**Product**
A driverless pallet stacker (forklift AGV). It fetches pallets, carries them and stacks them in racks without a driver.

**Who needs it and why**
A public hospital supply authority is tendering for its regional stores. Night shifts are hard to staff, and every store must receive the same truck.

**Work**
- Payload 1,000 kg at a 600 mm load centre; lift 2,900 mm in at most 30 s
- 1.5 m/s empty
- Four hours between charges, at ten pallets an hour, each with 100 m of driving and one full lift

**Fit**
- Pallets 1,000 x 1,200 mm, entered along the 1,200 side and open underneath. Two openings, each 250 mm wide and 100 mm high, stand either side of a 150 mm centre block
- Stack in a 3,000 mm aisle, including 200 mm of working clearance
- Pass doors 2,500 mm high with the forks down
- Park in a bay 2,400 x 1,050 mm
- Truck at most 850 kg, for mezzanine floors

**Site**
- Dry and indoors; floors fall up to 2%, with hollows up to 4 mm
- Existing docks: two horizontal contacts 44 mm apart, centred 125 mm above the floor, on the truck's left as seen from its screen
- A flat battery must also be chargeable by hand

**People**
- ISO 3691-4
- Emergency stops within reach from the front and both sides
- Staff enter jobs standing: screen diagonal at least 480 mm, its middle 1.1 to 1.4 m above the floor

**Making**
- 360 trucks a year
- The maker is a sheet-metal and welding shop. Hardened moulds and press dies are ruled out at this volume.

---

**What the brief asks of the structure**

The worst case is 1,000 kg at full height, 600 mm out from the pallet stops. Everything that carries it at floor level must fit in a 100 mm pallet opening. Left and right are as seen from the screen end.

**Decisions**

1. **Legs under the load.** A counterbalanced truck has its load axle behind the fork face, so the load acts about 800 mm from it. The bay leaves about 1,250 mm for the body, so its centre of gravity sits some 600 mm behind that axle. Balance alone takes 1,000 x 800 / 600 = 1,330 kg, against a limit of 850. The pallets are open underneath, so I run two legs in below them and nest the forks over the legs.

2. **Sharing 100 mm of height.** The lowered forks top out at 90 mm. Each leg is a 120 x 60 x 10 tube in S355, from 18 to 78 mm above the floor. The legs carry about 1,125 kg. Each then bends under 5.5 kN over 807 mm from the mast foot: 4.45 kN m / 50 cm³ = 89 MPa. A pallet 100 mm off centre raises this to about 130 MPa. The forks are 8 mm S355, bent to a channel 180 x 70. At the stops each sees 4.9 kN x 600 mm / 19.7 cm³ = 149 MPa, and one of them about 225 with the pallet 100 mm off centre.

3. **Load rollers in rocking pairs.** Only small rollers fit. Two of 74 mm share each leg's load through a bogie: 1,125 / 4 = 280 kg each, or about 410 on one side with the pallet 100 mm off centre. They are rated 600.

4. **One steered drive wheel.** Two fixed drive wheels steered by speed difference would need swivelling wheels at the load end, and the legs have no room for them. A single wheel on the centre line, turning 90° each way, lets the truck pivot between its load rollers. The front then sweeps 1,749 mm and the pallet's far corner 676 mm. With 200 mm of clearance the aisle is 2,625 mm.

5. **Two-stage mast.** A single mast would have to reach the carriage's top at full lift: 505 + 2,900 = 3,405 mm, too high for the doors. An inner mast that rises 1,460 mm and doubles the motion by chain stands 2,009 mm high when lowered. The safety controller stops raising 20 mm below the top, so a rise of 1,450 mm would lift the forks only 2,880.

**Lifting**

- One cylinder pushes the inner mast. It must give 2 x (1,000 + 92) x 9.81 for load and carriage, plus 1.1 kN for the inner mast: 22.5 kN. A 40 mm bore gives 26.4 kN at 210 bar.
- The pump's 4.5 L/min over 12.57 cm² is 60 mm/s at the rod and 119 mm/s at the forks.
- The cylinder stands 45 mm right of centre and its sheave is turned by 25°. The carriage's chain run therefore pulls within 3 mm of the centre line. The LH1044 chain breaks at 67 kN and carries 10.7.
- The height encoder's wire is 64 mm out with the forks down and 64 + 2,920 = 2,984 mm at the top, of 3,000. Its bracket sits low on the carriage for that: 20 mm higher, the wire would be 4 mm too short.
- At full lift the mast stages overlap by 360 mm between rollers. A moment of 7.3 kN m puts about 10 kN on each top roller. That is about 700 MPa of contact pressure, so each bears on a rib of 450 HB wear steel, not on the channel.
- A check valve holds the load, a burst valve guards the hose, and the load's weight lowers it.

**Driving and steering**

| Axis | Needed | Available |
|---|---|---|
| Traction | 1,740 kg x 9.81 x (2% rolling + 2% slope) = 680 N | 105 N m / 0.115 m = 910 N |
| Steering, standing still | 6.0 kN x 0.8 x about 25 mm = 120 N m | 1.27 N m x 200 x 0.85 = about 215 N m |

The drive unit hangs in a four-point slewing ring. Two sprung castors steady the front corners. They give 5 mm each way and then stand solid. Shims set them to mid travel and come out as the tyre wears.

**Power, signals and people**

- The lithium battery holds 25.6 V x 210 Ah = 5.4 kWh. The peaks of drive, pump, steering and controls add up to 386 A; its protection passes 500 A for 10 s.
- A safety controller reads the stops, scanner, bumper edge and encoders. It cuts the drives' torque and drops the main contactor.
- Dock contacts are bare, so a two-pole contactor keeps them dead except at the dock. A separate socket wakes and charges a flat battery.
- Motor cables rise along the steering axis in a slack loop that takes the 90° twist. A cable chain over its own pulley serves the carriage, and its sprung end gives 30 mm as the lift chain stretches. The hose bends at 125 mm radius.

**How the main families are made**

- *Chassis, carriage and brackets:* laser-cut plate, bent where needed. Chassis and carriage are welded; most brackets are screwed on.
- *Legs and mast rails:* sawn from stock sections.
- *Cylinder parts, pins and sheave:* mostly turned; the tube is bought honed and the rod starts as ground bar.
- *Front cover, console, battery lid and pod:* vacuum-formed ABS. Injection moulds are ruled out, and folded steel would not follow a front that is bowed, leaning and crossed by a sunk band. Forming needs draft and rounded edges, and the router trims the openings.
- *Bought:* drive unit, steering servo and reducer, slewing ring, castors, rollers, chains, power pack, battery, sensors and controls.

**Assembly**

1. Weld chassis, legs and outer mast as one frame; weld inner mast and carriage with the bare bearing studs; coat them.
2. Fit bogies from below, then castors with their shims, then shoulders, screen and dock contacts.
3. Build gear case, slewing ring and steering gears on the drive plate, bring them in from the front and lower them; then fit the electrical plate, and the motors after it.
4. Stand the cylinder on its sill. Lower inner mast and carriage together into the outer rails, then set top rollers and pads.
5. Fit sheave, chains, power pack, hose and harness.
6. Slide the battery in from the right on acetal runners.
7. Close with scanner, bumper, covers, console and lidar.
8. Shim the castors to mid travel on a level floor, prove every stop and interlock, then calibrate.

For service, the battery leaves by the right door. The drive wheel is changed from below, with the truck on its two jack pads.

**Check against the brief**

| Target | Verdict |
|---|---|
| 1,000 kg at 600 mm | To be load tested. By the sums above legs and forks stay under S355's yield of 355 MPa, and cylinder and chain carry it; the notched fork plate, the mast rails and the welds' fatigue life are still to be worked out |
| Lift 2,900 mm in 30 s | Met: 2 x 1,460 - 20 = 2,900 mm in about 24 s, plus a short creep at the end |
| 1.5 m/s empty | Met on a new tyre, screen end first with the forks below 500 mm: 2,700 rpm / 21.5 x 0.723 m = 91 m/min, or 1.51 m/s; otherwise it is held to 0.3 m/s. A tyre worn by 6 mm needs about 2,830 rpm, which the motor's maker must confirm |
| Four hours' work | Estimate: 22 Wh lifting and 47 Wh driving per pallet, plus 200 W of electronics, is 3.6 of 5.4 kWh; to be tested. Lift and driving at 1.5 m/s take 91 of each pallet's 360 s; lowering and slow travel are yet to be timed |
| Pallet openings | Met: forks 90 mm high in 100, 570 across in 650, 210 apart over the 150 mm block |
| Aisle 3,000 mm | Met: 2,625 |
| Door 2,500 mm | Met: 2,200 over the lidar |
| Bay 2,400 x 1,050 mm | Met: 2,124 x 924 |
| 850 kg | Met: 680 specified; the summed pieces point nearer 740, so the first truck is weighed |
| 2% falls | Traction met; stability missed: the tipping margin is too thin, as set out below |
| 4 mm hollows | Within the castors' 5 mm if each 1 mm of tyre wear is shimmed out; grip to be tested |
| Dock and hand charging | Met: contacts 44 mm apart at 125 mm; separate socket |
| Dry site | Met: the vented battery bay relies on it |
| Stops | Met: one on the console, one on each shoulder, all about 0.9 m up and at most 260 mm inside the bumper's edge |
| Screen | Met: 546 mm diagonal, middle at 1,221 |
| ISO 3691-4 | Missed: nothing detects people at the fork end, and the tipping margin is too thin, as set out below; the rest is to be assessed |
| 360 a year without hard tooling | No hardened mould or press die: plate is cut and bent, covers are vacuum-formed. The hours per truck are not worked out yet |

**Trade-offs and what they still need**

The model doesn't yet have the side support rollers or the fork-end safety scanners.

- Narrow legs make side stability the tightest limit. I estimate tipping at about 4% of slope with a full load raised and 100 mm off centre, before mast play and sway. That is too thin on a 2% floor: before release a support roller under each side of the body must widen the stance, proven by a tilt test with play and sway. Its place, its load and its gap to a floor with 4 mm hollows are still to be worked out. The rollers may scrape on bumps, and must be raised as the drive tyre wears, or they take the load off that wheel.
- Beyond 5 mm of hollow the castors stand solid and the drive wheel loses grip, and the brake with it, so each store's floor must be measured before a truck runs there.
- There is no rear scanner, hence the slow speed forks first. Even so it could crush someone against a rack, so before release safety scanners must cover the fork end over the pallet's full width and stop the truck. Where they can sit and still see past a carried pallet, and their fields and muting, are still to be worked out. Where they are muted to let it enter a pallet or rack, people must be kept out.
- At full lift the inner mast's low tie stands 8 mm clear of the chain's anchor and 11 mm under its plate, so the weldments must hold their heights.

design.py (build123d, millimetres) builds the pieces and their assembly, and ends with product, the parts list, where each made piece names the folder of its shop programs. Its other words: bodies: what moves as one, the first standing still; joins: how the copies of a body hold; joints: a tree, each at 0 in the pose drawn; stops: copies that meet at the end of a range; couples: gears, screws, belts and cables; rolls: how it runs on the floor; springs: their two ends; cables: drawn only; order: each copy with the way it comes from, and how far; show: about six seconds of the product at work; along: threaded on before the wire is fixed; carries: the load of its use; yearly: how many are made in a year; spec: the ratings, loads, sizes and flows of such a product; drives: what moves each axis; tools: tool points with their payload; unit: two parts of one bought reducer or screw. Part 1 of 6:

FILE: design.py
"""Autonomous pallet stacker: 1000 kg at 600 mm, 2900 mm of lift. The screen end faces -y and the forks point to +y."""
import functools
import math

from build123d import *


PITCH = {3: 0.5, 4: 0.7, 5: 0.8, 6: 1, 8: 1.25, 10: 1.5, 12: 1.75, 16: 2, 20: 2.5}  # ISO metric coarse
FREE = {3: 3.4, 4: 4.5, 5: 5.5, 6: 6.6, 8: 9, 10: 11, 12: 13.5, 16: 17.5}  # clearance holes
SIDES = (-1, 1)
UP = (Align.CENTER, Align.CENTER, Align.MIN)
DOWN = (Align.CENTER, Align.CENTER, Align.MAX)
FOOT = (Align.CENTER, Align.MIN)


def sin(angle):
    return math.sin(math.radians(angle))


def cos(angle):
    return math.cos(math.radians(angle))


def tan(angle):
    return math.tan(math.radians(angle))


def circle_of(diameter, count, start=0):
    return [(diameter / 2 * cos(start + 360 * k / count), diameter / 2 * sin(start + 360 * k / count)) for k in range(count)]


def corners(width, height):
    return [(a * width / 2, b * height / 2) for a in SIDES for b in SIDES]


# Chassis
HALF, CLEAR, REAR, WALL = 400, 40, 742, 6  # half width, ground clearance, back of the body, plate
INSIDE = HALF - WALL
NOSE, NOSE_R, NOSE_ARC = 35, 1400, 11.5  # the bowed front and its half angle
CORNER_X, FACET, CORNER_R, REAR_R = 316, 37, 25, 16  # the slanted corners
CORNER_Y = NOSE_R - math.sqrt(NOSE_R**2 - CORNER_X**2)
SKIRT_TOP, SKIRT_SIDE, SIDE_TOP, BAY_TOP = 312, 326, 884, 905
SEAM_Y, SEAM_Z, SEAM_LEAN, SEAM_GAP = 216, 350, 3.8, 1.5  # where the cover meets the side
DOOR_Y, DOOR_W, DOOR_Z, DOOR_T = 552, 260, 217, 2
DOOR_PEGS, DOOR_PEG_X, LOCK_Z = (-90, 90), 381, 865  # pegs under the door's foot
VENT_FIRST, VENT_STEP, VENT_COUNT = (275, 398), (24, 7), 5
SOUNDER_AT, SIDE_SCREW = (312, 821), (706, 570)
WINDOW_W, WINDOW_TOP = 142, 212  # the scanner's recess
JACK_PAD, JACK_PAD_T = 70, 12  # for a toe jack under each side
BULKHEAD_Y, BACK_Y = 404, 684  # front faces of the battery bay's two walls
TOP, SKIN, TOP_T, TOP_HALF, TOP_Y = 934, 3, 8, 356, 202  # deck, wall of the covers, plate under the deck
DECK = TOP - SKIN
GUSSET_X, GUSSET_SIZE = 275, (170, 60)
FLOOR_T = 8  # battery floor
BAY_RAIL = (60, 25, 5)  # angle over each door
SHELF_TOP, SHELF_T, SHELF_X, SHELF_Y = 325, 15, 175, 165  # the shelves that carry the drive
HOSE_X, HOSE_Y, HOSE_Z, HOSE_WAY = 345, 244, 190, 26  # the hose's way through shelf and walls
HOSE_D, HOSE_R = 16.6, 125  # EN 853 2SN DN8, which bends to 115 on its inside
CASTOR_X, CASTOR_Y, SEAT_T, SEAT_NOTCH = 282, 285, 12, (44, 30)  # the notch clears the hose's bush
POWER_WAY, SIGNAL_WAY, WAY_D = (215, 860), (-345, 862), 44  # cable holes in the bulkhead
MAST_WAY, EDGE_WAY, EDGE_HOLE = (-335, 800), (445, 72), 9  # cable holes in the back wall and the left side

# Legs and load rollers
LEG_X, LEG_W, LEG_H, LEG_WALL, LEG_R, LEG_Z = 195, 120, 60, 10, 15, 18  # hollow section, EN 10210
LEG_MID, LEG_TOP, LEG_SIDE = LEG_Z + LEG_H / 2, LEG_Z + LEG_H, LEG_X + LEG_W / 2
LEG_END, LEG_TIP, CHEEK_T, LEG_NOSE_T = 1520, 1790, 12, 20
BOGIE_Y, LOAD_YS, LOAD_D, LOAD_W, LOAD_PIN, LOAD_SHIM = 1625, (-50, 50), 74, 70, 20, 1  # two rollers share a rocking bogie
BOGIE_T, BOGIE_H, BOGIE_BUSH, BOGIE_W = 10, 40, 23, LOAD_W + 2 * LOAD_SHIM  # its plates and the room between them
TAIL_AT, TAIL_R = (-113, LEG_MID - LOAD_D / 2), 12  # their tails reach into the leg, whose walls end the rocking
SILL_Z, SILL_T = 30, 20  # the cylinder's seat between the legs

# Mast: heights of the inner mast and the carriage are those with the forks lowered
STROKE, RAISED = 1460, 770  # of the cylinder; the forks go twice as far, and raising is cut 20 below their top
RAIL_D, RAIL_W, RAIL_T = 120, 44, 12
OUTER_X, OUTER_Y, OUTER_TOP = 299, 750, 2004
INNER_X, INNER_Y, INNER_Z, INNER_TOP = 251, 753, 84, 1989
MAST_FRONT = OUTER_Y - RAIL_D / 2
MAST_FOOT = (50, 128, 40)  # a block along the leg's side, on which the outer rail stands with its whole section
LEG_GUSSET_T, LEG_GUSSET_L, LEG_GUSSET_ROOT, LEG_GUSSET_TIP = 10, 130, 50, 16  # it runs the block out to the leg's neutral axis, inside the fork
OUTER_Z = LEG_MID + MAST_FOOT[2] / 2
BACK_PAD, BACK_PAD_AT, BACK_PAD_SCREWS, BACK_PLAY = (20, 40, 12), (266, 1966), (-10, 10), 0.5  # it holds the inner mast when that rocks back
RIB_W, RIB_D, RIB_Z = 30, 20, 460  # the top roller bears on it with its whole width
RIB_Y = MAST_FRONT + RAIL_T + BACK_PAD[2] + BACK_PLAY + RIB_D / 2
TIE_T, TIE_Y, TIE_H, TIE_REAR, TIE_DROP = 20, 616, 58, 800, 145
MID_Z, MID_H, MID_HALF = 1626, 80, 292
LOW_TIE_Z, LOW_TIE_H = 100, 35  # at full lift it stands 8 clear of the chain's anchor and 11 under its plate
ROLLER_D, ROLLER_W, ROLLER_RACE, ROLLER_ZS = 95.2, 24, 60, (135, 455)  # combined bearings
STUB_HOLE, STUB_COLLAR, SIDE_ROLLER_D, SIDE_ROLLER_W, SIDE_PLAY = 25, 9, 26, 14, 0.2  # an eccentric sets each side roller's play
SIDE_ROLLER_Z = OUTER_X - RAIL_T - INNER_X - SIDE_PLAY - SIDE_ROLLER_D / 2
TOP_ROLLER_D, TOP_ROLLER_Z, TOP_PIN, TOP_SPACER = 62, 1955, 25, 6  # the roller runs 6 clear of the rail, beside the rib's weld
THRUST_D, THRUST_SPIGOT, THRUST_T = 36, 4, OUTER_X - RAIL_T - TOP_SPACER - ROLLER_W - INNER_X - SIDE_PLAY
TOP_PIN_THREAD = (10, 12)  # in the pin's head, for a puller
TOP_ROLLER_Y = RIB_Y + RIB_D / 2 + TOP_ROLLER_D / 2
CLIP_Y, CLIP_ZS = 722, (1050, 1370, 1690)

# Cylinder, sheave and chain
CYL_X, CYL_Y, CYL_BORE, CYL_OD, ROD_D = 45, OUTER_Y, 40, 50, 35
CYL_Z, FOOT_D, FOOT_H, FOOT_SPIGOT, PORT_H = SILL_Z + SILL_T, 58, 60, 16, 30
NECK_Z, NECK_H, NECK_D, NECK_SOCKET, NECK_THREAD, NECK_PITCH = 1701, 35, 56, 25, 44, 1.5
GLAND_D, GLAND_HEAD, GLAND_THREAD, PISTON_H, PISTON_STUD = 52, 14, 22, 90, 32
PISTON_Z = CYL_Z + FOOT_H + FOOT_SPIGOT
GLAND_REACH = NECK_Z + NECK_H - (PISTON_Z + PISTON_H + STROKE)  # the piston meets the gland at full lift
HEAD_Z, HEAD_W, HEAD_GAP, HEAD_T, HEAD_SKEW = 1812, 76, 44, 15, 25
CUP_D, CUP_H = 48, 19
SHEAVE_Z, SHEAVE_R, SHEAVE_W, SHEAVE_PIN = 1895, 52, 40, 25
CHAIN_PITCH, CHAIN_H, CHAIN_W, CHAIN_PIN, CHAIN_LEAF = 15.875, 15, 22.8, 5.96, 2.5  # leaf chain LH1044, ISO 4347
KEEPER_D, KEEPER_GAP, KEEPER_ANGLE = 12, 3, 22  # two bars over the chain keep it on the sheave
KEEPER_R = SHEAVE_R + CHAIN_H / 2 + KEEPER_GAP + KEEPER_D / 2
FIXED_RUN = (CYL_X + SHEAVE_R * cos(HEAD_SKEW), CYL_Y - SHEAVE_R * sin(HEAD_SKEW))
MOVING_RUN = (CYL_X - SHEAVE_R * cos(HEAD_SKEW), CYL_Y + SHEAVE_R * sin(HEAD_SKEW))
ANCHOR_T, ANCHOR_EYE, ANCHOR_SCREWS = 20, 100, (47, 77, 107, 137)  # plate, pin above the nuts' seat, x of the screws
ANCHOR_SPAN, CLAMP_T, CLAMP_SCREWS = (5, 155), 12, [(x, CYL_Y - 14) for x in (120, 142)]
ANCHOR_NUT, ANCHOR_STUD, SPLIT_PIN_Z, LUG_Z = 14.8, 36, 30, 200  # below the nuts' seat, and that seat on the carriage

# Cable chain
TRACK_X, TRACK_W, TRACK_T, TRACK_PITCH = -126, 38, 15, 20
PULLEY_Y, PULLEY_Z, PULLEY_R, PULLEY_W, PULLEY_LUG_T = 755, 1920, 55, 48, 5
BRACKET_W, BRACKET_Z, BRACKET_H, BRACKET_T = 50, 1658, 68, 3
BRACKET_SCREWS = [(0, 12), (-9, 56), (9, 56)]
SLIDE_T, SLIDE_TRAVEL, SLIDE_PIN, SLIDE_SCREWS = 5, 30, 7, [(-32, -30), (-32, -80)]  # the moving end's slide gives as the lift chain stretches
SLIDE_SHOULDER, TRACK_FOOT = 6, 6  # the length of its screws' shoulders, and the foot of the moving end on it
SPRING_X, SPRING_TOP, SPRING_L, SPRING_LEVEL = -14, -30, 72, 11.5  # its spring, from post to post

# Carriage; the forks are those of the standard open-bottom pallet, 570 across
FORK_TOP, FORK_W, FORK_H, FORK_T, FORK_R, FORK_L, FORK_NOSE = 90, 180, 70, 8, 18, 1150, 160
PLATE_Y, PLATE_T, PLATE_HALF, PLATE_TOP, PLATE_NOTCH_R = 825, 25, 315, 283, 12
FORK_FACE = PLATE_Y + PLATE_T
SIDE_X, SIDE_Y, SIDE_Z, SIDE_H, SIDE_T = 203, 715, 85, 420, 20  # the carriage's cheeks
NOSE_H, NOSE_ROOT, NOSE_T, NOSE_LAP, NOSE_BACK, TIP_HALF = 32, 52, 6, 45, 4, 35  # the nose's depth at its tip and at the webs
STOP_T, STOP_D, STOP_Z = 12, 30, FORK_TOP - FORK_H  # the pallet stops are also the gussets of the forks' webs
JUNCTION_AT, JUNCTION_SIZE = (-69, 245), (48, 64, 34)
TRACK_END_Z = 262
WIRE_X, WIRE_Y, WIRE_Z, WIRE_SCREWS, WIRE_BRACKET_W = 108, 788, 187, (35, 62), 44  # the height encoder's wire, 2984 out at full lift
PALLET_EYE = (-50, 120)
CONDUIT_D, CONDUIT_WALL, CONDUIT_START, CONDUIT_L = 14, 1.5, 60, 840
CONDUIT_X, CONDUIT_Z = LEG_X - FORK_W / 2 + FORK_T + CONDUIT_D / 2, FORK_TOP - FORK_T - FORK_R - 4

# Drive and steering, all under the covers
DRIVE_Y, WHEEL_D, WHEEL_W, WHEEL_PCD, DRIVE_RATIOS = 245, 230, 75, 80, (21.5 / 6, 6)
CASE_TOP, LAY_X, GEAR_T, GEAR_BORE = 278, 78, 20, 90
MODULE, GEAR_TEETH, PINION_TEETH, BACKLASH, SERVO_RATIO = 3, 90, 18, 0.25, 40
PINION_WAY, PINION_T, PINION_BORE = 224, 24, 16
PINION_AT = (MODULE * (GEAR_TEETH + PINION_TEETH) / 2 * cos(PINION_WAY), MODULE * (GEAR_TEETH + PINION_TEETH) / 2 * sin(PINION_WAY))
RING_BORE, RING_OD, RING_B, RING_RACE, RING_STEP = 115, 240, 28, 178, 2
RING_PILOT, RING_SPIGOT, RING_SEAT = 3, RING_BORE - 0.06, RING_OD + 0.1  # gear and adapter centre in the ring, and the ring in the drive plate
RING_INNER, RING_OUTER = circle_of(139, 8, 22.5), circle_of(217, 8)
DRIVE_T, DRIVE_SCREWS = 20, [(side * 198, y) for side in SIDES for y in (-55, 40, 135)]
ADAPTER_H, ADAPTER_D, MOTOR_FLANGE, MOTOR_SCREWS = 36, 170, 200, circle_of(180, 4, 45)
MOTOR_Z, MOTOR_D, MOTOR_H, MOTOR_SHAFT = CASE_TOP + GEAR_T + RING_B + ADAPTER_H, 160, 205, 20
BRAKE_D, BRAKE_H, BRAKE_SCREWS, ENCODER_SCREWS = 128, 57, circle_of(112, 3, 90), circle_of(72, 2)
REDUCER_H, REDUCER_SCREWS, SERVO_H, SERVO_SCREWS = 92, circle_of(100, 4, 45), 125, circle_of(70, 4, 45)
HOME_AT, HOME_MARK = [(radius * cos(112.5), radius * sin(112.5)) for radius in (129, 126)]  # the sensor, and the screw head that it sees
CASTOR_D, CASTOR_H, CASTOR_TRAIL, CASTOR_SCREWS = 125, 155, 38, corners(80, 60)
CASTOR_ARM, CASTOR_SPRING, CASTOR_TRAVEL = (-70, -80), (-43, -68), 5  # pivot and spring seat; the wheel gives so far each way and then stands solid
# Shims set each castor to mid travel on a level floor, whatever the weldment's error; 1 mm comes out for each 1 mm that the tyre wears, up to 6
CASTOR_PLATE, THICK_SHIM, THIN_SHIM, SHIM_PAIRS = (100, 85, 8), 3, 1, 2  # the plate's length, width and corner radius
SEAT_Z = CASTOR_H + SHIM_PAIRS * (THICK_SHIM + THIN_SHIM)

# Power pack and battery
PACK_X, PACK_Z, PACK_SCREWS = 305, 603, (-41, 41)
BATTERY_Y, BATTERY_SIZE, BATTERY_SCREWS = 547, (600, 220, 430), corners(628, 160)
RUNNER_SIZE, RUNNER_SCREWS, BATTERY_EYES = (730, 36, 6), (-345, 0, 345), (-110, 110)  # the battery slides out on two runners
RUNNER_YS = [BATTERY_Y + y for x, y in BATTERY_SCREWS if x > 0]
CHARGE_Z, CHARGE_SIZE, CHARGE_SCREWS, CHARGE_WAY_X = 125, (130, 90, 14), corners(112, 72), -350  # docking contacts under the left door
SOCKET_Y, SOCKET_D = 648, 36  # the socket for a hand charger beside them
SOCKET_WAY_Y = 585  # its leads' hole in the battery floor
HEIGHT_Y, HEIGHT_SCREWS = 764, (-37, 37)

# Electrical plate: x, z, width, height and depth of each unit
PANEL_X, PANEL_Z, PANEL_W, PANEL_H, PANEL_T = -95, 630, 570, 400, 4
PANEL_Y, PANEL_SCREWS = BULKHEAD_Y - PANEL_T, corners(546, 376)
PANEL_UNITS = {
    "traction": (-280, 540, 140, 150, 58), "steering": (-150, 540, 70, 120, 48), "converter": (-45, 540, 90, 130, 38),
    "contactor": (70, 540, 56, 80, 50), "fuse": (143, 540, 56, 110, 32),
    "computer": (-255, 740, 190, 110, 52), "safety": (-85, 740, 90, 100, 56), "router": (10, 740, 50, 100, 44),
}
UNITS = {**PANEL_UNITS, "dock": (-225, 800, 56, 80, 50)}  # the docking contacts' contactor hangs on the back wall, over the battery
BOARD_AT, BOARD_SIZE, BOARD_SCREWS, BOARD_POST, BOARD_T = (115, 740), (110, 90), corners(100, 80), 10, 1.6
BOARD_OUTPUTS = ("left strip", "left amber", "right amber", "sounder", "right strip", "pump", "valve")
BOARD_PLUGS = {"supply": (-36, -36), "bus": (-12, -36), "enable": (30, -36), **{name: (-39 + 13 * k, 36) for k, name in enumerate(BOARD_OUTPUTS)}}

# Covers
COVER_FOOT, COVER_KNEE, COVER_BROW = (NOSE, 310), (76, 790), (126, 940)  # y and z of the front's middle line
COVER_DRAFT, CREASE_R, SHOULDER_X, SHOULDER_T = 1.5, 4, 360, 2
BAND_LOW, BAND_HIGH, BAND_DEPTH, BAND_R = (326, 11), (392, 4.5), 8, 7  # height at the nose and rise of the band's two edges
RECESS_Z, RECESS_LOW, RECESS_HIGH, RECESS_DEPTH = 548, 124, 178, 5
NOTCH_Z, NOTCH_LOW, NOTCH_HIGH, NOTCH_WIDE, NOTCH_GAP, TRIM_LEAN = 811, 243, 276, 319, 1, 45
NOTCH_BOW, LAP_HALF, LAP_H = 16, 164, 17  # the console's lower edge runs level round the bowed front, and laps over the cover's recess
DASH_Y, DASH_Z, DASH_LEAN, DASH_SIZE, DASH_T, DASH_SCREW = 130, 885, 25, (276, 90), 2, 126
DISH_HALF, DISH_R, DISH_BLEND = 156, 30, 8  # the dish in which the button plate lies
BUTTON_ROW, BUTTON_XS, STOP_AT, LED_AT = 21, (-31, 9, 50, 91), (-83, 10), (-83, -30)
CONSOLE_SCREWS = [(-100, 240), (100, 240), (-285, 385), (285, 385)]
COVER_SCREW = (334, 228)
HOOK_W, STAY_T, STAY_FACE, STAY_GRIP = 20, 10, 28, 40
STRIP_X, STRIP_Z, STRIP_SIZE, STRIP_SCREWS, STRIP_WAY = 353, 688, (40, 190), corners(14, 160), 10
SIDE_STOP_Y, SIDE_STOP_DOWN = 304, 24
LID_H, LID_POST, LID_SCREWS = 43, 40, corners(686, 160)

# Screen
SCREEN_Y, SCREEN_D, SCREEN_T, SCREEN_HALF, SCREEN_LEG = 347, 62, 2, 362, 42
SCREEN_Z, SCREEN_SILL, SCREEN_EAVE, SCREEN_CROWN = DECK + SHOULDER_T, 1012, (328, 1507), 1526
MONITOR_Z, BEZEL, MONITOR_BODY, GLASS, VESA = 1221, (552, 335), (524, 306), (476, 268), corners(100, 100)
FOOT_X, FOOT_Y, FOOT_SCREWS, FOOT_WAY, FOOT_T = SCREEN_HALF - SCREEN_LEG / 2, SCREEN_Y + SCREEN_D / 2, (-20, 18), 20, 6
FOOT_OPENING = FOOT_WAY + 1.5  # in top plate and shoulder: it passes the barbs of the foot's bush
HATCH_AT, HATCH_WAY, HATCH_SCREWS = (-308, 1105), (70, 140), corners(60, 158)  # in the back, over the monitor's plugs
AMBER_Z, AMBER_SCREWS, AMBER_WAY, PAD_T = 1302, (-22, 22), 10, 6

# Lidar pod
POD_Y, POD_R, POD_Z, POD_H, POD_REAR, POD_DRAFT = 633, 188, 1976, 180, 32, 3
POD_FLAT, POD_EAVE, POD_T, POD_TAB, POD_GAP = 100, 118, 4, 15, 0.4  # the gap is that of a flat tab inside the round wall
POD_SCREWS, POD_SCREW_Z, POD_WAY, POD_SLOT, POD_VENT = (-110, 110), 17, (0, 52), 12, (70, 16)
LIDAR_Y, LIDAR_Z, LIDAR_SCREWS, LIDAR_HOLE = 530, 2078, corners(70, 56), 76
STAND_HALF, STAND_W, STAND_SCREWS = 58, 80, corners(152, 50)

# Bumper and scanner
BUMPER_NOSE, BUMPER_X, BUMPER_R, BUMPER_ARC, BUMPER_CORNER, BUMPER_END = -93, 431, 900, 17, 190, 420  # middle line of the rail
BUMPER_W, BUMPER_H, BUMPER_TOP, BUMPER_DECK, BUMPER_T = 12, 40, 92, 80, 5
BUMPER_SCREWS, BUMPER_SCREW_Z, BUMPER_GAP = (274, 398), 105, 3  # the gap runs all round the skirt
LEDGE_ANGLE, LEDGE_L, LEDGE_T = 6, 60, 8  # two ledges on the skirt's bow carry the deck
EDGE_T, EDGE_CLIPS = 25, (0, 224, 392, 548, 668, 788)  # along the rail from its middle
SCANNER_Y, SCANNER_SCREWS, HOOD_T, HOOD_BACK, HOOD_FLOOR = 34, corners(76, 56), 2, 86, 106


def tapped(size, depth):
    """A blind thread, with the core drilled three pitches further."""
    Cylinder(size / 2, depth, align=DOWN, mode=Mode.SUBTRACT)
    Cylinder((size - PITCH[size]) / 2, depth + 3 * PITCH[size], align=DOWN, mode=Mode.SUBTRACT)


def span(left, right, low, high, mode=Mode.ADD):
    """A rectangle between its edges."""
    with Locations(((left + right) / 2, (low + high) / 2)):
        Rectangle(abs(right - left), high - low, mode=mode)


def outline(*points, mode=Mode.ADD):
    """A polygon through its corners, whichever way round they go."""
    area = sum(a[0] * b[1] - a[1] * b[0] for a, b in zip(points, points[1:] + points[:1]))
    Polygon(*(points if area > 0 else points[::-1]), align=None, mode=mode)


def holes(places, diameter):
    with Locations(*places):
        Circle(diameter / 2, mode=Mode.SUBTRACT)


def at(shape, *places):
    """The corners of a sketch that lie nearest to the given places."""
    return [shape.vertices().sort_by_distance(place)[0] for place in places]


def turned(*profile):
    """A half section through (radius, height) corners, for a revolve about z."""
    with BuildSketch(Plane.XZ) as section:
        outline(*profile)
    return section.sketch


def shifted(points, distance):
    """A row of corners, moved to the left of its direction."""
    ways = [(Vector(b) - Vector(a)).normalized() for a, b in zip(points, points[1:])]
    moved = []
    for point, a, b in zip(points, ways[:1] + ways, ways + ways[-1:]):
        moved.append(tuple(Vector(point) + Vector(-a.Y - b.Y, a.X + b.X) * (distance / (1 + a.dot(b))))[:2])
    return moved


def bent(points, radii, far, near=0):
    """The section of a bent strip, from near to far on the left of a row of corners with their radii."""
    turns = [math.copysign(1, (Vector(b) - Vector(a)).cross(Vector(c) - Vector(b)).Z) for a, b, c in zip(points, points[1:], points[2:])]
    with BuildSketch() as section:
        with BuildLine():
            rows = [shifted(points, distance) for distance in (near, far)]
            for row, distance in zip(rows, (near, far)):
                FilletPolyline(*row, radius=[radius - turn * distance for radius, turn in zip(radii, turns)])
            Line(rows[0][0], rows[1][0])
            Line(rows[0][-1], rows[1][-1])
        make_face()
    return section.sketch


def both_halves(half):
    """The corners of a symmetric row, from those at x >= 0."""
    return [(-x, y) for x, y in half[::-1] if x] + half


# ---------------------------------------------------------------- covers
def seam_y(z):
    return SEAM_Y + (z - SEAM_Z) * tan(SEAM_LEAN)


def front_y(z):
    """The middle line of the front, below the knee."""
    return COVER_FOOT[0] + (z - COVER_FOOT[1]) * (COVER_KNEE[0] - COVER_FOOT[0]) / (COVER_KNEE[1] - COVER_FOOT[1])


SEAM = Plane((0, SEAM_Y, SEAM_Z), x_dir=(1, 0, 0), z_dir=(0, -cos(SEAM_LEAN), sin(SEAM_LEAN)))
TRIM = Plane((0, 0, TOP), x_dir=(1, 0, 0), z_dir=(0, -sin(TRIM_LEAN), cos(TRIM_LEAN)))  # cover and console are trimmed to each other along its normal
DASH = Plane((0, DASH_Y, DASH_Z), x_dir=(1, 0, 0), z_dir=(0, -cos(DASH_LEAN), sin(DASH_LEAN)))
HEM = [(NOSE - 20, SKIRT_TOP + 1), (80, SKIRT_TOP + 1), (SEAM_Y + 20, SEAM_Z + 11)]  # y and z of the cover's lower edge


def lean_section(squeeze, inset):
    with BuildSketch() as section:
        with BuildLine():
            foot, knee, brow = [(y * squeeze, z) for y, z in ((front_y(100), 100), COVER_KNEE, COVER_BROW)]
            face = Line(foot, knee)
            bow = TangentArc(knee, brow, tangent=face % 1)
            peak = PolarLine(brow, 60, direction=bow % 1)
            Polyline(peak @ 1, (900, (peak @ 1).Y), (900, foot[1]), foot)
        make_face()
        if inset:
            offset(amount=-inset, kind=Kind.INTERSECTION)
    return section.sketch


@functools.cache
def bonnet(inset):
    """The body above the skirt, or the face that lies inset within it: bowed front, slanted corners, sloping shoulders."""
    with BuildPart() as body:
        with BuildSketch(Plane.XZ.offset(-seam_y(TOP))) as flank:
            with BuildLine():
                wall = Line((HALF, 100), (HALF, 700))
                bow = TangentArc(wall @ 1, (HALF - 4, SIDE_TOP), tangent=wall % 1)
                Polyline(bow @ 1, (SHOULDER_X, TOP), (-60, TOP), (-60, 100), wall @ 0)
            make_face()
            fillet(at(flank, (HALF, SIDE_TOP), (SHOULDER_X, TOP)), 20)
            if inset:
                offset(amount=-inset, kind=Kind.INTERSECTION)
        extrude(amount=260, both=True, dir=(sin(COVER_DRAFT), cos(COVER_DRAFT), 0))
        revolve(Plane.YZ * lean_section(1, inset), Axis((0, NOSE + NOSE_R, 0), (0, 0, 1)), mode=Mode.INTERSECT)
        across = Plane((CORNER_X, CORNER_Y, 0), x_dir=(-sin(FACET), cos(FACET), 0), z_dir=(cos(FACET), sin(FACET), 0))
        extrude(across * lean_section(cos(FACET), inset), amount=600, both=True, mode=Mode.INTERSECT)
        split(bisect_by=Plane.XY.offset(240 - inset))
        split(bisect_by=Plane.YZ)
        fillet([e for e in body.edges() if abs(e.center().X - CORNER_X) < 12 and e.bounding_box().size.Z > 50], 60 - inset)
        rim = [e for e in body.edges() if 10 < e.center().X and e.bounding_box().max.Y < 230 and e.center().Z > 300
               and (e.center().X > SHOULDER_X - 20 or e.bounding_box().min.Z > TOP - 10)]
        fillet(rim, 14 - inset)
        mirror(about=Plane.YZ)
    return body.part


def creases(form, convex, low, high):
    """The sharp edges between two heights of what is sunk into a cover's front."""
    sides = {}
    for face in form.faces():
        for edge in face.edges():
            if low < (edge @ 0.5).Z < high and (edge @ 0.5).Y < TOP_Y:
                sides.setdefault(edge, []).append((face.normal_at(edge @ 0.5), edge % 0.5))
    turns = {edge: pair[0][0].cross(pair[-1][0]).dot(pair[0][1]) for edge, pair in sides.items()}
    return [edge for edge, turn in turns.items() if (turn if convex else -turn) > sin(10)]


def band_plane(edge, rise):
    return Plane((0, NOSE, edge[0] + rise), x_dir=(1, 0, 0), z_dir=(0, -sin(edge[1]), cos(edge[1])))


def band_section(plane, back, inset):
    """What the sunk band takes away at one height."""
    nose = front_y(plane.origin.Z) - NOSE + back
    with BuildSketch() as section:
        with BuildLine():
            ThreePointArc((-CORNER_X, nose + CORNER_Y), (0, nose), (CORNER_X, nose + CORNER_Y))
            end = nose + CORNER_Y + 120 * tan(FACET)
            Polyline((CORNER_X, nose + CORNER_Y), (CORNER_X + 120, end), (CORNER_X + 120, -40), (-CORNER_X - 120, -40), (-CORNER_X - 120, end), (-CORNER_X, nose + CORNER_Y))
        make_face()
        fillet(at(section, (-CORNER_X, nose + CORNER_Y), (CORNER_X, nose + CORNER_Y)), 60)
        if inset:
            offset(amount=inset, kind=Kind.INTERSECTION)
    return plane * section.sketch.face()


@functools.cache
def cover_form(inset):
    """The front cover's outside, or with the wall as inset its inside."""
    ramp, shift = BAND_DEPTH, inset * tan(22.5)
    steps = [(BAND_LOW, -ramp / 2 - shift, -ramp / 2), (BAND_LOW, ramp - shift, ramp), (BAND_HIGH, -ramp + shift, ramp), (BAND_HIGH, ramp / 2 + shift, -ramp / 2)]
    face = Plane((0, front_y(RECESS_Z) + 24, RECESS_Z), x_dir=(1, 0, 0), z_dir=(0, -1, front_y(1) - front_y(0)))
    with BuildPart() as recess:
        with BuildSketch(face) as floor:
            rise, grow = NOTCH_Z + 55 - RECESS_Z, inset / cos(45) - 18
            outline((-RECESS_LOW, 0), (RECESS_LOW, 0), (RECESS_HIGH + 12, rise), (-RECESS_HIGH - 12, rise))
            fillet(floor.vertices(), 50)
            offset(amount=grow)
        extrude(amount=40, taper=-45)
        add(bonnet(inset + RECESS_DEPTH), mode=Mode.SUBTRACT)
    with BuildPart() as form:
        add(bonnet(inset))
        loft([band_section(band_plane(edge, rise - inset * sin(edge[1])), back, inset) for edge, rise, back in steps], ruled=True, mode=Mode.SUBTRACT)
        add(recess.part, mode=Mode.SUBTRACT)
        for radius, *heights in ((BAND_R, SKIRT_TOP, RECESS_Z - 50), (CREASE_R, RECESS_Z - 50, TOP)):
            fillet(creases(form.part, False, *heights), radius + inset)
            fillet(creases(form.part, True, *heights), radius + SKIN - inset)
    return form.part


def notch_section(gap, rear=BULKHEAD_Y + 25):
    """The console's outline on the TRIM plane, gap inside the cover's notch."""
    half = [(NOTCH_LOW, 104, NOTCH_Z), (NOTCH_HIGH, 168, TOP), (NOTCH_WIDE, 222, TOP), (NOTCH_WIDE, rear, TOP)]
    half = [tuple(TRIM.to_local_coords(Vector(p)))[:2] for p in half]
    with BuildSketch() as section:
        with BuildLine():
            rim = Polyline(*half, *[(-x, y) for x, y in half[::-1]])
            ThreePointArc(rim @ 1, (0, half[0][1] - NOTCH_BOW), rim @ 0)
        make_face()
        fillet(section.vertices().group_by(Axis.Y)[0], 24)
        fillet(at(section, *[(side * x, y) for x, y in half[1:] for side in SIDES]), 8)
        if gap:
            offset(amount=-gap)
    return section.sketch


def cover_notch():
    """What is trimmed from the cover: the floor of its recess runs on behind the console's edge."""
    notch = notch_section(0, seam_y(TOP) + 25)
    low = notch.bounding_box().min.Y
    with BuildSketch() as section:
        add(notch)
        span(-LAP_HALF, LAP_HALF, low - LAP_H, low + LAP_H, Mode.SUBTRACT)
        fillet([v for v in section.vertices() if abs(v.X) < LAP_HALF + 1], 4.5)
    return section.sketch


STRIP_LEAN = math.degrees(math.atan((front_y(1) - front_y(0)) * cos(FACET)))


def strip_plane(side):
    """The seat of a light strip on a slanted corner."""
    y = front_y(STRIP_Z) + CORNER_Y + (STRIP_X - CORNER_X) * tan(FACET)
    normal = (side * sin(FACET) * cos(STRIP_LEAN), -cos(FACET) * cos(STRIP_LEAN), sin(STRIP_LEAN))
    return Plane((side * STRIP_X, y, STRIP_Z), x_dir=(cos(FACET), side * sin(FACET), 0), z_dir=normal)


def make_front_cover():
    with BuildPart() as cover:
        add(cover_form(0))
        add(cover_form(SKIN), mode=Mode.SUBTRACT)
        split(bisect_by=SEAM)
        with BuildSketch(Plane.YZ):
            outline(*HEM, (HEM[-1][0], 200), (HEM[0][0], 200))
        extrude(amount=HALF + 20, both=True, mode=Mode.SUBTRACT)
        extrude(TRIM * cover_notch(), amount=-320, mode=Mode.SUBTRACT)
        for side in SIDES:
            with Locations(strip_plane(side)):
                Hole(STRIP_WAY / 2, 10)
                with Locations(*STRIP_SCREWS):
                    Hole(FREE[3] / 2, 10)
            with Locations((side * COVER_SCREW[0], COVER_SCREW[1], TOP)):
                Hole(FREE[5] / 2, 10)
    return cover.part


@functools.cache
def console_form(inset):
    with BuildPart() as form:
        add(bonnet(inset))
        with BuildSketch(DASH.offset(-inset)) as floor:  # the dish for the button plate
            grow = inset * tan(22.5)
            span(-DISH_HALF - grow, DISH_HALF + grow, -DASH_SIZE[1] / 2 - 2 - grow, 140)
            fillet(floor.vertices(), DISH_R + grow)
        extrude(amount=50, taper=-40, mode=Mode.SUBTRACT)
        fillet(creases(form.part, False, NOTCH_Z, TOP + 1), CREASE_R + inset)
        fillet(creases(form.part, True, NOTCH_Z, TOP + 1), DISH_BLEND + SKIN - inset)
    return form.part


DASH_WAY = (232, 70)  # the opening behind the button plate


def dash_way():
    """That opening as the router sees it, on the TRIM plane."""
    middle = TRIM.to_local_coords(DASH.offset(-SKIN / 2).origin)
    with BuildSketch() as section:
        with Locations((0, middle.Y)):
            RectangleRounded(DASH_WAY[0], DASH_WAY[1] + 6, 6)
    return section.sketch


def make_console():
    with BuildPart() as console:
        add(console_form(0))
        add(console_form(SKIN), mode=Mode.SUBTRACT)
        extrude(TRIM * notch_section(NOTCH_GAP), amount=-320, mode=Mode.INTERSECT)
        split(bisect_by=Plane((0, BULKHEAD_Y + WALL, TOP), z_dir=TRIM.z_dir))
        extrude(TRIM * dash_way(), amount=-200, mode=Mode.SUBTRACT)
        with Locations(*[DASH * Pos(side * DASH_SCREW, 0) for side in SIDES]):
            Hole(FREE[4] / 2, 10)
        with Locations(*[(x, y, TOP) for x, y in CONSOLE_SCREWS]):
            Hole(FREE[4] / 2, 10)
    return console.part


def make_cover_hook():
    """Glued inside the band; it hangs behind the skirt."""
    low, high = [band_plane(edge, 0).from_local_coords((0, front_y(edge[0] + rise) - NOSE + BAND_DEPTH + SKIN)) + Vector(0, 0, rise)
                 for edge, rise in ((BAND_LOW, BAND_DEPTH), (BAND_HIGH, -BAND_DEPTH))]
    lip, back = NOSE + WALL + 0.5, high.Y + 8
    with BuildPart() as hook:
        with BuildSketch(Plane.YZ):
            outline((low.Y + 0.1, low.Z), (high.Y + 0.1, high.Z), (back, high.Z), (back, SKIRT_TOP - 20), (lip + 3, SKIRT_TOP - 20), (lip, SKIRT_TOP - 12), (lip, SKIRT_TOP + 8))
        extrude(amount=HOOK_W / 2, both=True)
    return hook.part


def make_button_plate():
    with BuildPart() as plate:
        with BuildSketch() as face:
            Rectangle(DASH_SIZE[0] + 10, DASH_SIZE[1])
            Circle(DASH_SIZE[0] / 2, mode=Mode.INTERSECT)  # bowed ends
            fillet([v for v in face.vertices() if abs(v.Y) > 1], 10)
            holes([STOP_AT, (BUTTON_XS[0], BUTTON_ROW), *[(BUTTON_XS[k], -BUTTON_ROW) for k in (0, 2, 3)]], 22.3)
            holes([*[(x, BUTTON_ROW) for x in BUTTON_XS[1:]], (BUTTON_XS[1], -BUTTON_ROW)], 16.2)
            holes([LED_AT], 8.2)
            holes([(side * DASH_SCREW, 0) for side in SIDES], FREE[4])
        extrude(amount=DASH_T)
    return plate.part


def make_dash_stay():
    """Welded under the top plate: it takes a blow on the stop button."""
    face, under = DASH.offset(-SKIN), DECK - TOP_T
    low, high = [tuple(face.from_local_coords((0, side * STAY_FACE / 2)))[1:] for side in SIDES]
    with BuildPart() as stay:
        with BuildSketch(Plane.YZ):
            outline(low, high, (TOP_Y, under), (TOP_Y + STAY_GRIP, under), (TOP_Y + STAY_GRIP, under - 18), (low[0] + 20, low[1]))
        extrude(amount=STAY_T / 2, both=True)
        with Locations(face):
            tapped(4, 10)
    return stay.part


SHOULDER_ROW = [(NOTCH_WIDE + NOTCH_GAP, SCREEN_Z), (SHOULDER_X, SCREEN_Z), (HALF - 1, SIDE_TOP + 2)]


def side_stop_plane(side):
    down = (Vector(SHOULDER_ROW[2]) - Vector(SHOULDER_ROW[1])).normalized()
    x, z, _ = Vector(SHOULDER_ROW[1]) + down * SIDE_STOP_DOWN
    return Plane((side * x, SIDE_STOP_Y, z), x_dir=(0, 1, 0), z_dir=(-side * down.Y, 0, down.X))


def make_right_shoulder():
    front = seam_y(TOP) + SEAM_GAP
    with BuildPart() as shoulder:
        extrude(Plane.XZ.offset(-front) * bent(SHOULDER_ROW, [2 * SHOULDER_T], -SHOULDER_T), amount=BULKHEAD_Y + WALL - front, dir=(0, 1, 0))
        with Locations(side_stop_plane(1)):
            Hole(16.2 / 2, 5)
        with Locations((FOOT_X, FOOT_Y, SCREEN_Z)):
            Hole(FOOT_OPENING / 2, 5)
            with Locations(*[(0, y) for y in FOOT_SCREWS]):
                Hole(FREE[6] / 2, 5)
    return shoulder.part


def make_left_shoulder():
    with BuildPart() as shoulder:
        add(mirror(make_right_shoulder(), about=Plane.YZ, mode=Mode.PRIVATE))
    return shoulder.part


LID_D = MAST_FRONT - BULKHEAD_Y - WALL - 2
LID_Y = MAST_FRONT - 1 - LID_D / 2


@functools.cache
def lid_form(inset):
    with BuildPart() as form:
        for plane, half, slope, mode in ((Plane.XZ, HALF - 2, 42, Mode.ADD), (Plane.YZ, LID_D / 2, 12, Mode.INTERSECT)):
            with BuildSketch(plane):
                foot = half - inset / cos(slope)
                outline(*both_halves([(foot - (LID_H - inset) * tan(slope), LID_H - inset), (foot + 30 * tan(slope), -30)]))
            extrude(amount=2 * HALF, both=True, mode=mode)
        fillet([e for e in form.edges() if e.center().Z > -29], 12 - inset)
    return form.part


def make_battery_lid():
    with BuildPart() as lid:
        add(lid_form(0))
        add(lid_form(SKIN), mode=Mode.SUBTRACT)
        with Locations((0, 0, 0.5)):
            Box(2 * (HALF - 4), 2 * LID_D, 2 * LID_H, align=UP, mode=Mode.INTERSECT)
        with Locations(*[(x, y + BATTERY_Y - LID_Y, LID_H) for x, y in LID_SCREWS]):
            Hole(FREE[5] / 2, 10)
    return lid.part


def make_battery_door():
    """Its origin is the middle of its foot, on the face that lies against the bay; +x is outward."""
    height = BAY_TOP - DOOR_Z - 2
    with BuildPart() as door:
        extrude(Plane.XZ * bent([(-24, 0), (DOOR_T, 0), (DOOR_T, height)], [2 * DOOR_T], DOOR_T), amount=DOOR_W / 2 - 2, both=True)
        with BuildSketch(Plane.YZ):
            with Locations((0, LOCK_Z - DOOR_Z)):
                Circle(19.2 / 2)
                Rectangle(16.2, 30, mode=Mode.INTERSECT)
        extrude(amount=DOOR_T, mode=Mode.SUBTRACT)
        with Locations(*[(DOOR_PEG_X - INSIDE, y, 0) for y in DOOR_PEGS]):
            Hole(FREE[6] / 2, 5)
    return door.part


# ---------------------------------------------------------------- screen housing
ARCH_LEAN = 4
SCREEN_ROW = both_halves([(0, SCREEN_EAVE[1] + SCREEN_EAVE[0] * tan(ARCH_LEAN)), SCREEN_EAVE, (SCREEN_HALF, SCREEN_EAVE[1] - 38), (SCREEN_HALF, SCREEN_Z)])
ARCH_R = round((SCREEN_ROW[3][1] - SCREEN_CROWN) / (1 / cos(ARCH_LEAN) - 1), -2)
SCREEN_RADII = [20, 20, ARCH_R, 20, 20]
SILL_ROW = both_halves([(SCREEN_HALF - SCREEN_LEG, SCREEN_SILL), (SCREEN_HALF - SCREEN_LEG, SCREEN_Z)])


def screen_outline():
    with BuildSketch() as section:
        with BuildLine():
            FilletPolyline(*SCREEN_ROW, radius=SCREEN_RADII)
            FilletPolyline(*SILL_ROW, radius=SCREEN_T)
            Line(SCREEN_ROW[0], SILL_ROW[0])
            Line(SCREEN_ROW[-1], SILL_ROW[-1])
        make_face()
    return section.sketch


def make_screen_face():
    with BuildPart() as face:
        with BuildSketch(Plane.XZ):
            add(screen_outline())
            with Locations((0, MONITOR_Z)):
                RectangleRounded(MONITOR_BODY[0] + 2, MONITOR_BODY[1] + 2, 3, mode=Mode.SUBTRACT)
        extrude(amount=SCREEN_T, dir=(0, 1, 0))
    return face.part


def make_screen_back():
    with BuildPart() as back:
        with BuildSketch(Plane.XZ):
            add(screen_outline())
            holes([(x, MONITOR_Z + z) for x, z in VESA], FREE[4])  # VESA 100
            with Locations((0, MONITOR_Z + 200)):
                with GridLocations(90, 14, 5, 3):
                    SlotOverall(70, 5, mode=Mode.SUBTRACT)  # vents
            with Locations(HATCH_AT):
                RectangleRounded(*HATCH_WAY, 8, mode=Mode.SUBTRACT)
            holes([(HATCH_AT[0] + x, HATCH_AT[1] + z) for x, z in HATCH_SCREWS], 3)
        extrude(amount=SCREEN_T, dir=(0, 1, 0))
    return back.part


def make_screen_hatch():
    with BuildPart() as hatch:
        with BuildSketch():
            RectangleRounded(HATCH_WAY[0] + 16, HATCH_WAY[1] + 34, 6)
            holes(HATCH_SCREWS, FREE[3])
        extrude(amount=SCREEN_T)
    return hatch.part


def make_screen_rim():
    with BuildPart() as rim:
        extrude(Plane.XZ * bent(SCREEN_ROW, SCREEN_RADII, -SCREEN_T), amount=SCREEN_D / 2 - SCREEN_T, both=True)
        with BuildSketch(Plane.YZ):  # for the amber lamps
            with Locations(*[(0, AMBER_Z + z) for z in AMBER_SCREWS]):
                Circle(FREE[4] / 2)
            with Locations((0, AMBER_Z)):
                Circle(AMBER_WAY / 2)
        extrude(amount=SCREEN_HALF, both=True, mode=Mode.SUBTRACT)
    return rim.part


def make_lamp_pad():
    """Welded inside the rim: the threads for an amber lamp."""
    with BuildPart() as pad:
        with BuildSketch():
            RectangleRounded(24, 62, 3)
            holes([(0, 0)], AMBER_WAY)
            holes([(0, y) for y in AMBER_SCREWS], 4)
        extrude(amount=-PAD_T)
    return pad.part


def make_screen_sill():
    with BuildPart() as sill:
        extrude(Plane.XZ * bent(SILL_ROW, [SCREEN_T] * 2, SCREEN_T), amount=SCREEN_D / 2 - SCREEN_T, both=True)
    return sill.part


def make_screen_foot():
    with BuildPart() as foot:
        with BuildSketch():
            Rectangle(SCREEN_LEG - 2 * SCREEN_T, SCREEN_D - 2 * SCREEN_T)
            holes([(0, 0)], FOOT_WAY)
            holes([(0, y) for y in FOOT_SCREWS], 6)
        extrude(amount=FOOT_T)
    return foot.part


# ---------------------------------------------------------------- lidar pod; the origin is under the middle of its bow
@functools.cache
def pod_form(inset):
    radius, below = POD_R - inset / cos(POD_DRAFT), 30
    with BuildPart() as form:
        with BuildSketch(Plane.XY.offset(-below)):
            wide = radius + below * tan(POD_DRAFT)
            with BuildLine():
                CenterArc((0, 0), wide, 180, 180)
                Polyline((wide, 0), (wide, wide - POD_R + POD_REAR), (-wide, wide - POD_R + POD_REAR), (-wide, 0))
            make_face()
        extrude(amount=POD_H + below + 10, taper=POD_DRAFT)
        with BuildSketch(Plane.XZ):
            eave = POD_H - (POD_H - POD_EAVE) * (2 * POD_R - POD_FLAT) / (POD_R - 5 - POD_FLAT)
            outline(*both_halves([(POD_FLAT, POD_H), (2 * POD_R, eave), (2 * POD_R, -100)]))
            if inset:
                offset(amount=-inset, kind=Kind.INTERSECTION)
        extrude(amount=2 * POD_R, both=True, mode=Mode.INTERSECT)
        fillet([e for e in form.edges() if e.center().Z > 0 and (e.center().Z > POD_EAVE - 10 or e.center().Y > 5)], 11 - inset)
    return form.part


POD_NOTCH = (TIE_Y - POD_Y - 1, OUTER_TOP - POD_Z + 1)  # where it steps over the tie
POD_TAB_R = POD_R - SKIN - POD_GAP - POD_SCREW_Z * tan(POD_DRAFT)
POD_TABS = [Plane((side * POD_TAB_R * cos(POD_TAB), -POD_TAB_R * sin(POD_TAB), POD_SCREW_Z), z_dir=(side * cos(POD_TAB), -sin(POD_TAB), tan(POD_DRAFT))) for side in SIDES]


def make_pod():
    with BuildPart() as pod:
        add(pod_form(0))
        add(pod_form(SKIN), mode=Mode.SUBTRACT)
        split(bisect_by=Plane.XY)
        with BuildSketch(Plane.YZ):
            span(POD_NOTCH[0], 2 * POD_REAR, -1, POD_NOTCH[1])
        extrude(amount=2 * POD_R, both=True, mode=Mode.SUBTRACT)
        with Locations((0, LIDAR_Y - POD_Y, POD_H)):
            Hole(LIDAR_HOLE / 2, 10)
        with Locations(*POD_TABS):
            Hole(FREE[4] / 2, 10)
        with BuildSketch(Plane.YZ.offset(-POD_R)):  # the pod drops over the lidar's cable
            SlotCenterPoint((POD_WAY[0], POD_NOTCH[1]), POD_WAY, POD_SLOT)
        extrude(amount=12, mode=Mode.SUBTRACT)
    return pod.part

def make_pod_floor():
    rear, flange, root = TIE_Y - POD_Y, 150, 14
    with BuildPart() as floor:
        with BuildSketch():
            Circle(POD_R - SKIN - 1)
            span(-POD_R, POD_R, rear - 3 * POD_T, POD_R, Mode.SUBTRACT)
            for side in SIDES:
                with Locations(Rot(0, 0, 90 - side * (90 + POD_TAB))):
                    span(POD_TAB_R - root, POD_R, 12 * side - 28, 12 * side + 28, Mode.SUBTRACT)  # reliefs beside the tabs
            holes([(x, y + LIDAR_Y - POD_Y) for x, y in STAND_SCREWS], 4)
            with Locations((0, LIDAR_Y - POD_Y)):
                SlotOverall(*POD_VENT, mode=Mode.SUBTRACT)
        extrude(amount=POD_T)
        extrude(Plane.YZ * bent([(rear - root, 0), (rear, 0), (rear, OUTER_TOP - POD_Z)], [2 * POD_T], POD_T), amount=flange, both=True)
        for side in SIDES:
            tab = bent([(POD_TAB_R - root - 2, 0), (POD_TAB_R + POD_SCREW_Z * tan(POD_DRAFT), 0), (POD_TAB_R - 9 * tan(POD_DRAFT), POD_SCREW_Z + 9)], [2 * POD_T], POD_T)
            extrude(Rot(0, 0, 90 - side * (90 + POD_TAB)) * (Plane.XZ * tab), amount=10, both=True)
        with Locations(*POD_TABS):
            Hole(4 / 2, 5)
        with Locations(*[Plane((x, rear, POD_SCREW_Z + 1), z_dir=(0, 1, 0)) for x in POD_SCREWS]):
            Hole(FREE[6] / 2, 5)
    return floor.part


def make_lidar_stand():
    height = LIDAR_Z - POD_Z - POD_T
    with BuildPart() as stand:
        row = both_halves([(STAND_HALF, height), (STAND_HALF, POD_T), (STAND_HALF + 28, POD_T)])
        extrude(Plane.XZ * bent(row, [POD_T, 2 * POD_T, 2 * POD_T, POD_T], -POD_T), amount=STAND_W / 2, both=True)
        with Locations(*STAND_SCREWS):
            Hole(FREE[4] / 2)
        with Locations(*LIDAR_SCREWS):
            Hole(FREE[5] / 2)
    return stand.part


# ---------------------------------------------------------------- bumper and scanner hood
SKIRT_POINT = NOSE - NOSE_R * (1 / cos(NOSE_ARC) - 1)
SKIRT_CORNER = SKIRT_POINT + CORNER_X * tan(NOSE_ARC)
SKIRT_ROW = both_halves([(0, SKIRT_POINT), (CORNER_X, SKIRT_CORNER), (HALF, SKIRT_CORNER + (HALF - CORNER_X) * tan(FACET)), (HALF, REAR), (OUTER_X, REAR)])
SKIRT_RADII = [REAR_R, CORNER_R, CORNER_R, NOSE_R, CORNER_R, CORNER_R, REAR_R]
BUMPER_POINT = BUMPER_NOSE - BUMPER_R * (1 / cos(BUMPER_ARC) - 1)
BUMPER_ROW = both_halves([(0, BUMPER_POINT), (BUMPER_X, BUMPER_POINT + BUMPER_X * tan(BUMPER_ARC)), (BUMPER_X, BUMPER_END)])
BUMPER_RADII = [BUMPER_CORNER, BUMPER_R, BUMPER_CORNER]


@functools.cache
def clip_places():
    """On top of the bumper's rail, x along it and y inward."""
    line = FilletPolyline(*BUMPER_ROW, radius=BUMPER_RADII, mode=Mode.PRIVATE).wire()
    parts = sorted({0.5 + side * along / line.length for along in EDGE_CLIPS for side in SIDES})
    way = math.copysign(1, (line % 0.5).X)
    return [Plane(line @ part + Vector(0, 0, BUMPER_TOP), x_dir=(line % part) * way, z_dir=(0, 0, 1)).location for part in parts]


def make_bumper_rail():
    places = clip_places()
    with BuildPart() as rail:
        extrude(Pos(0, 0, BUMPER_TOP) * bent(BUMPER_ROW, BUMPER_RADII, BUMPER_W / 2, -BUMPER_W / 2), amount=BUMPER_H, dir=(0, 0, -1))
        with Locations(*places):
            tapped(4, 9)
    return rail.part


def make_bumper_deck():
    with BuildPart() as deck:
        with BuildSketch():
            with BuildLine():
                row = shifted(BUMPER_ROW, BUMPER_W / 2)
                inner = shifted([(-HALF, BUMPER_END), *SKIRT_ROW[2:-2], (HALF, BUMPER_END)], -BUMPER_GAP)
                FilletPolyline(*row, radius=[radius - BUMPER_W / 2 for radius in BUMPER_RADII])
                FilletPolyline(*inner, radius=[radius + BUMPER_GAP for radius in SKIRT_RADII[1:-1]])
                Line(row[0], inner[0])
                Line(row[-1], inner[-1])
            make_face()
            span(-WINDOW_W / 2, WINDOW_W / 2, HOOD_BACK - HOOD_FLOOR - BUMPER_GAP, HOOD_BACK, Mode.SUBTRACT)  # clear of the scanner's shelf
        extrude(amount=BUMPER_T, dir=(0, 0, -1))
    return deck.part


def make_bumper_ledge():
    """Its origin is under the deck, on the skirt's face."""
    with BuildPart() as ledge:
        with BuildSketch(Plane.YZ):
            outline((0, 0), (6 - LEDGE_L, 0), (-LEDGE_L, -3), (-LEDGE_L, -12), (0, -30))
        extrude(amount=LEDGE_T / 2, both=True)
    return ledge.part


def make_scanner_shelf():
    """Welded on the sill of the skirt's recess, so that a blow on the bumper leaves the scanner's aim alone."""
    with BuildPart() as shelf:
        with BuildSketch() as plan:
            span(BUMPER_GAP - WINDOW_W / 2, WINDOW_W / 2 - BUMPER_GAP, HOOD_BACK - HOOD_FLOOR, HOOD_BACK)
            fillet(plan.vertices(), 4)
            holes([(x, SCANNER_Y + y) for x, y in SCANNER_SCREWS], FREE[5])
        extrude(amount=-WALL)
    return shelf.part


def make_bumper_tab():
    with BuildPart() as tab:
        with BuildSketch(Plane.YZ) as face:
            span(BUMPER_SCREWS[0] - 22, BUMPER_END, BUMPER_DECK, BUMPER_SCREW_Z + 12)
            fillet(face.vertices().group_by(Axis.Y)[-1], 4)
            with Locations(*[(y, BUMPER_SCREW_Z) for y in BUMPER_SCREWS]):
                SlotCenterToCenter(BUMPER_GAP, FREE[6], mode=Mode.SUBTRACT)
        extrude(amount=BUMPER_T / 2, both=True)
    return tab.part


def make_edge_clip():
    with BuildPart() as clip:
        with BuildSketch():
            with Locations((0, -4)):
                RectangleRounded(34, 20, 2)
            holes([(0, 0)], FREE[4])
        extrude(amount=1.5)
    return clip.part


def make_scanner_hood():
    """A box folded from one blank that lines the recess; the origin is under its back."""
    height, half, t = WINDOW_TOP - BUMPER_DECK - 1, WINDOW_W / 2 - 2, HOOD_T
    with BuildPart() as hood:
        extrude(Plane.YZ * bent([(-HOOD_FLOOR, 0), (0, 0), (0, height), (-88, height)], [2 * t, 2 * t], t), amount=half - 3 * t, both=True)
        extrude(Pos(0, 0, 3 * t) * bent([(half, -56), (half, 0), (-half, 0), (-half, -56)], [2 * t, 2 * t], t), amount=height - 6 * t, dir=(0, 0, 1))
        chamfer([e for e in hood.edges().filter_by(Axis.Z) if e.center().Y < -80], 16)
        with Locations(*[(x, y + SCANNER_Y - HOOD_BACK, 0) for x, y in SCANNER_SCREWS]):
            Hole(FREE[5] / 2, 5)
        with Locations(Plane((0, 0, 28), z_dir=(0, 1, 0))):
            Hole(9, 5)  # for the scanner's plug
    return hood.part


# ---------------------------------------------------------------- chassis, welded (MAG fillets)
def make_skirt():
    """Nose and both sides, rolled and bent from one plate."""
    flat = (HALF - CORNER_X) / cos(FACET) - CORNER_R * tan(45 - FACET / 2)
    with BuildPart() as skirt:
        extrude(Pos(0, 0, CLEAR) * bent(SKIRT_ROW, SKIRT_RADII, WALL), amount=BAY_TOP - CLEAR, dir=(0, 0, 1))
        with BuildSketch(Plane.YZ) as cuts:
            brow, post = (seam_y(SIDE_TOP) + SEAM_GAP, SIDE_TOP), BULKHEAD_Y + WALL
            outline((0, SKIRT_SIDE), (150, SKIRT_SIDE), (SEAM_Y + SEAM_GAP, SEAM_Z + 3), brow, (post, SIDE_TOP), (post, TOP), (0, TOP))
            fillet(at(cuts, brow), 20)
            span(DOOR_Y - DOOR_W / 2, DOOR_Y + DOOR_W / 2, DOOR_Z, TOP)
            with Locations(*[(VENT_FIRST[0] + k * VENT_STEP[0], VENT_FIRST[1] + k * VENT_STEP[1]) for k in range(VENT_COUNT)]):
                SlotOverall(48, 8, rotation=55)
            with Locations(*[(y, BUMPER_SCREW_Z) for y in BUMPER_SCREWS]):
                Circle(6 / 2)
        extrude(amount=HALF + 1, both=True, mode=Mode.SUBTRACT)
        for side in SIDES:
            with BuildSketch(Plane((side * CORNER_X, SKIRT_CORNER, 0), x_dir=(side * cos(FACET), sin(FACET), 0), z_dir=(sin(FACET), -side * cos(FACET), 0))):
                outline((-290, SKIRT_TOP), (12, SKIRT_TOP), (flat - 1, SKIRT_SIDE), (-290, SKIRT_SIDE))
            extrude(amount=200, both=True, mode=Mode.SUBTRACT)
        with BuildSketch(Plane.XY.offset(BUMPER_DECK - WALL)):
            outline(*both_halves([(WINDOW_W / 2 * (1 + 20 / NOSE_R), NOSE - 20), (WINDOW_W / 2 * (1 - 20 / NOSE_R), NOSE + 20)]))
        extrude(amount=WINDOW_TOP - BUMPER_DECK + WALL, mode=Mode.SUBTRACT)
        with Locations((0, REAR, OUTER_Z + WALL)):  # it steps over the mast's feet and their welds
            Box(2 * (LEG_SIDE + MAST_FOOT[0] + 1), 4 * WALL, OUTER_Z, align=DOWN, mode=Mode.SUBTRACT)
        with Locations(Plane((HALF, *SOUNDER_AT), z_dir=(1, 0, 0))):
            Hole(30.5 / 2, 10)
        with Locations(Plane((HALF, *SIDE_SCREW), z_dir=(1, 0, 0))):
            Hole(6 / 2, 10)
        for diameter, places in ((EDGE_HOLE, [EDGE_WAY]), (HOSE_WAY, [(BATTERY_Y, CHARGE_Z)]), (SOCKET_D + 0.5, [(SOCKET_Y, CHARGE_Z)]),
                                 (6, [(BATTERY_Y + y, CHARGE_Z + z) for y, z in CHARGE_SCREWS])):
            with Locations(*[Plane((-HALF, *place), z_dir=(-1, 0, 0)) for place in places]):
                Hole(diameter / 2, 10)
    return skirt.part


def make_bulkhead():
    with BuildPart() as wall:
        with BuildSketch(Plane.XZ):
            outline(*both_halves([(TOP_HALF, DECK - TOP_T), (INSIDE, SIDE_TOP - 8), (INSIDE, CLEAR)]))
            with Locations((PANEL_X, PANEL_Z)):
                RectangleRounded(PANEL_W - 40, PANEL_H - 36, 30, mode=Mode.SUBTRACT)
            holes([(PANEL_X + x, PANEL_Z + z) for x, z in PANEL_SCREWS], 6)
            holes([(PACK_X + x, PACK_Z) for x in PACK_SCREWS], FREE[10])
            holes([POWER_WAY, SIGNAL_WAY], WAY_D)
            holes([(side * HOSE_X, HOSE_Z) for side in SIDES], HOSE_WAY)
        extrude(amount=WALL, dir=(0, 1, 0))
    return wall.part


def make_back_wall():
    with BuildPart() as wall:
        with BuildSketch(Plane.XZ):
            span(-INSIDE, INSIDE, CLEAR, BAY_TOP)
            with Locations(*[(side * LEG_X, LEG_MID) for side in SIDES]):
                RectangleRounded(LEG_W, LEG_H, LEG_R, mode=Mode.SUBTRACT)
            holes([(CYL_X, CYL_Z + PORT_H), (WIRE_X, CYL_Z + PORT_H)], HOSE_WAY)
            holes([MAST_WAY], WAY_D)
            holes([(UNITS["dock"][0] + x, UNITS["dock"][1] + z) for x, z in unit_screws("dock")], 4)
            with Locations((0, DOOR_Z + 300)):
                with GridLocations(24, 250, 16, 2):
                    SlotOverall(200, 8, rotation=90, mode=Mode.SUBTRACT)  # air for the battery, too narrow for a finger
        extrude(amount=WALL, dir=(0, 1, 0))
    return wall.part


def make_battery_floor():
    with BuildPart() as floor:
        with BuildSketch():
            span(-INSIDE, INSIDE, BULKHEAD_Y + WALL, BACK_Y)
            holes([(x, BATTERY_Y + y) for x, y in BATTERY_SCREWS], 8)
            holes([(side * DOOR_PEG_X, DOOR_Y + y) for side in SIDES for y in DOOR_PEGS], 10.5)
            holes([(x, y) for x in RUNNER_SCREWS for y in RUNNER_YS], 5)
            holes([(CHARGE_WAY_X, y) for y in (BATTERY_Y, SOCKET_WAY_Y)], HOSE_WAY)
            with Locations((0, BATTERY_Y)):
                with GridLocations(280, 0, 2, 1):
                    RectangleRounded(220, 120, 30, mode=Mode.SUBTRACT)
        extrude(amount=-FLOOR_T)
    return floor.part


RUNNER_SINK = 11  # the screws' heads lie half a millimetre deep


def make_battery_runner():
    length, width, thickness = RUNNER_SIZE
    with BuildPart() as runner:
        with BuildSketch():
            RectangleRounded(length, width, 8)
            holes([(x, 0) for x, y in BATTERY_SCREWS if y > 0], FREE[8])
        extrude(amount=thickness)
        with Locations(*[(x, 0, thickness) for x in RUNNER_SCREWS]):
            CounterSinkHole(FREE[5] / 2, RUNNER_SINK / 2, counter_sink_angle=90)
    return runner.part
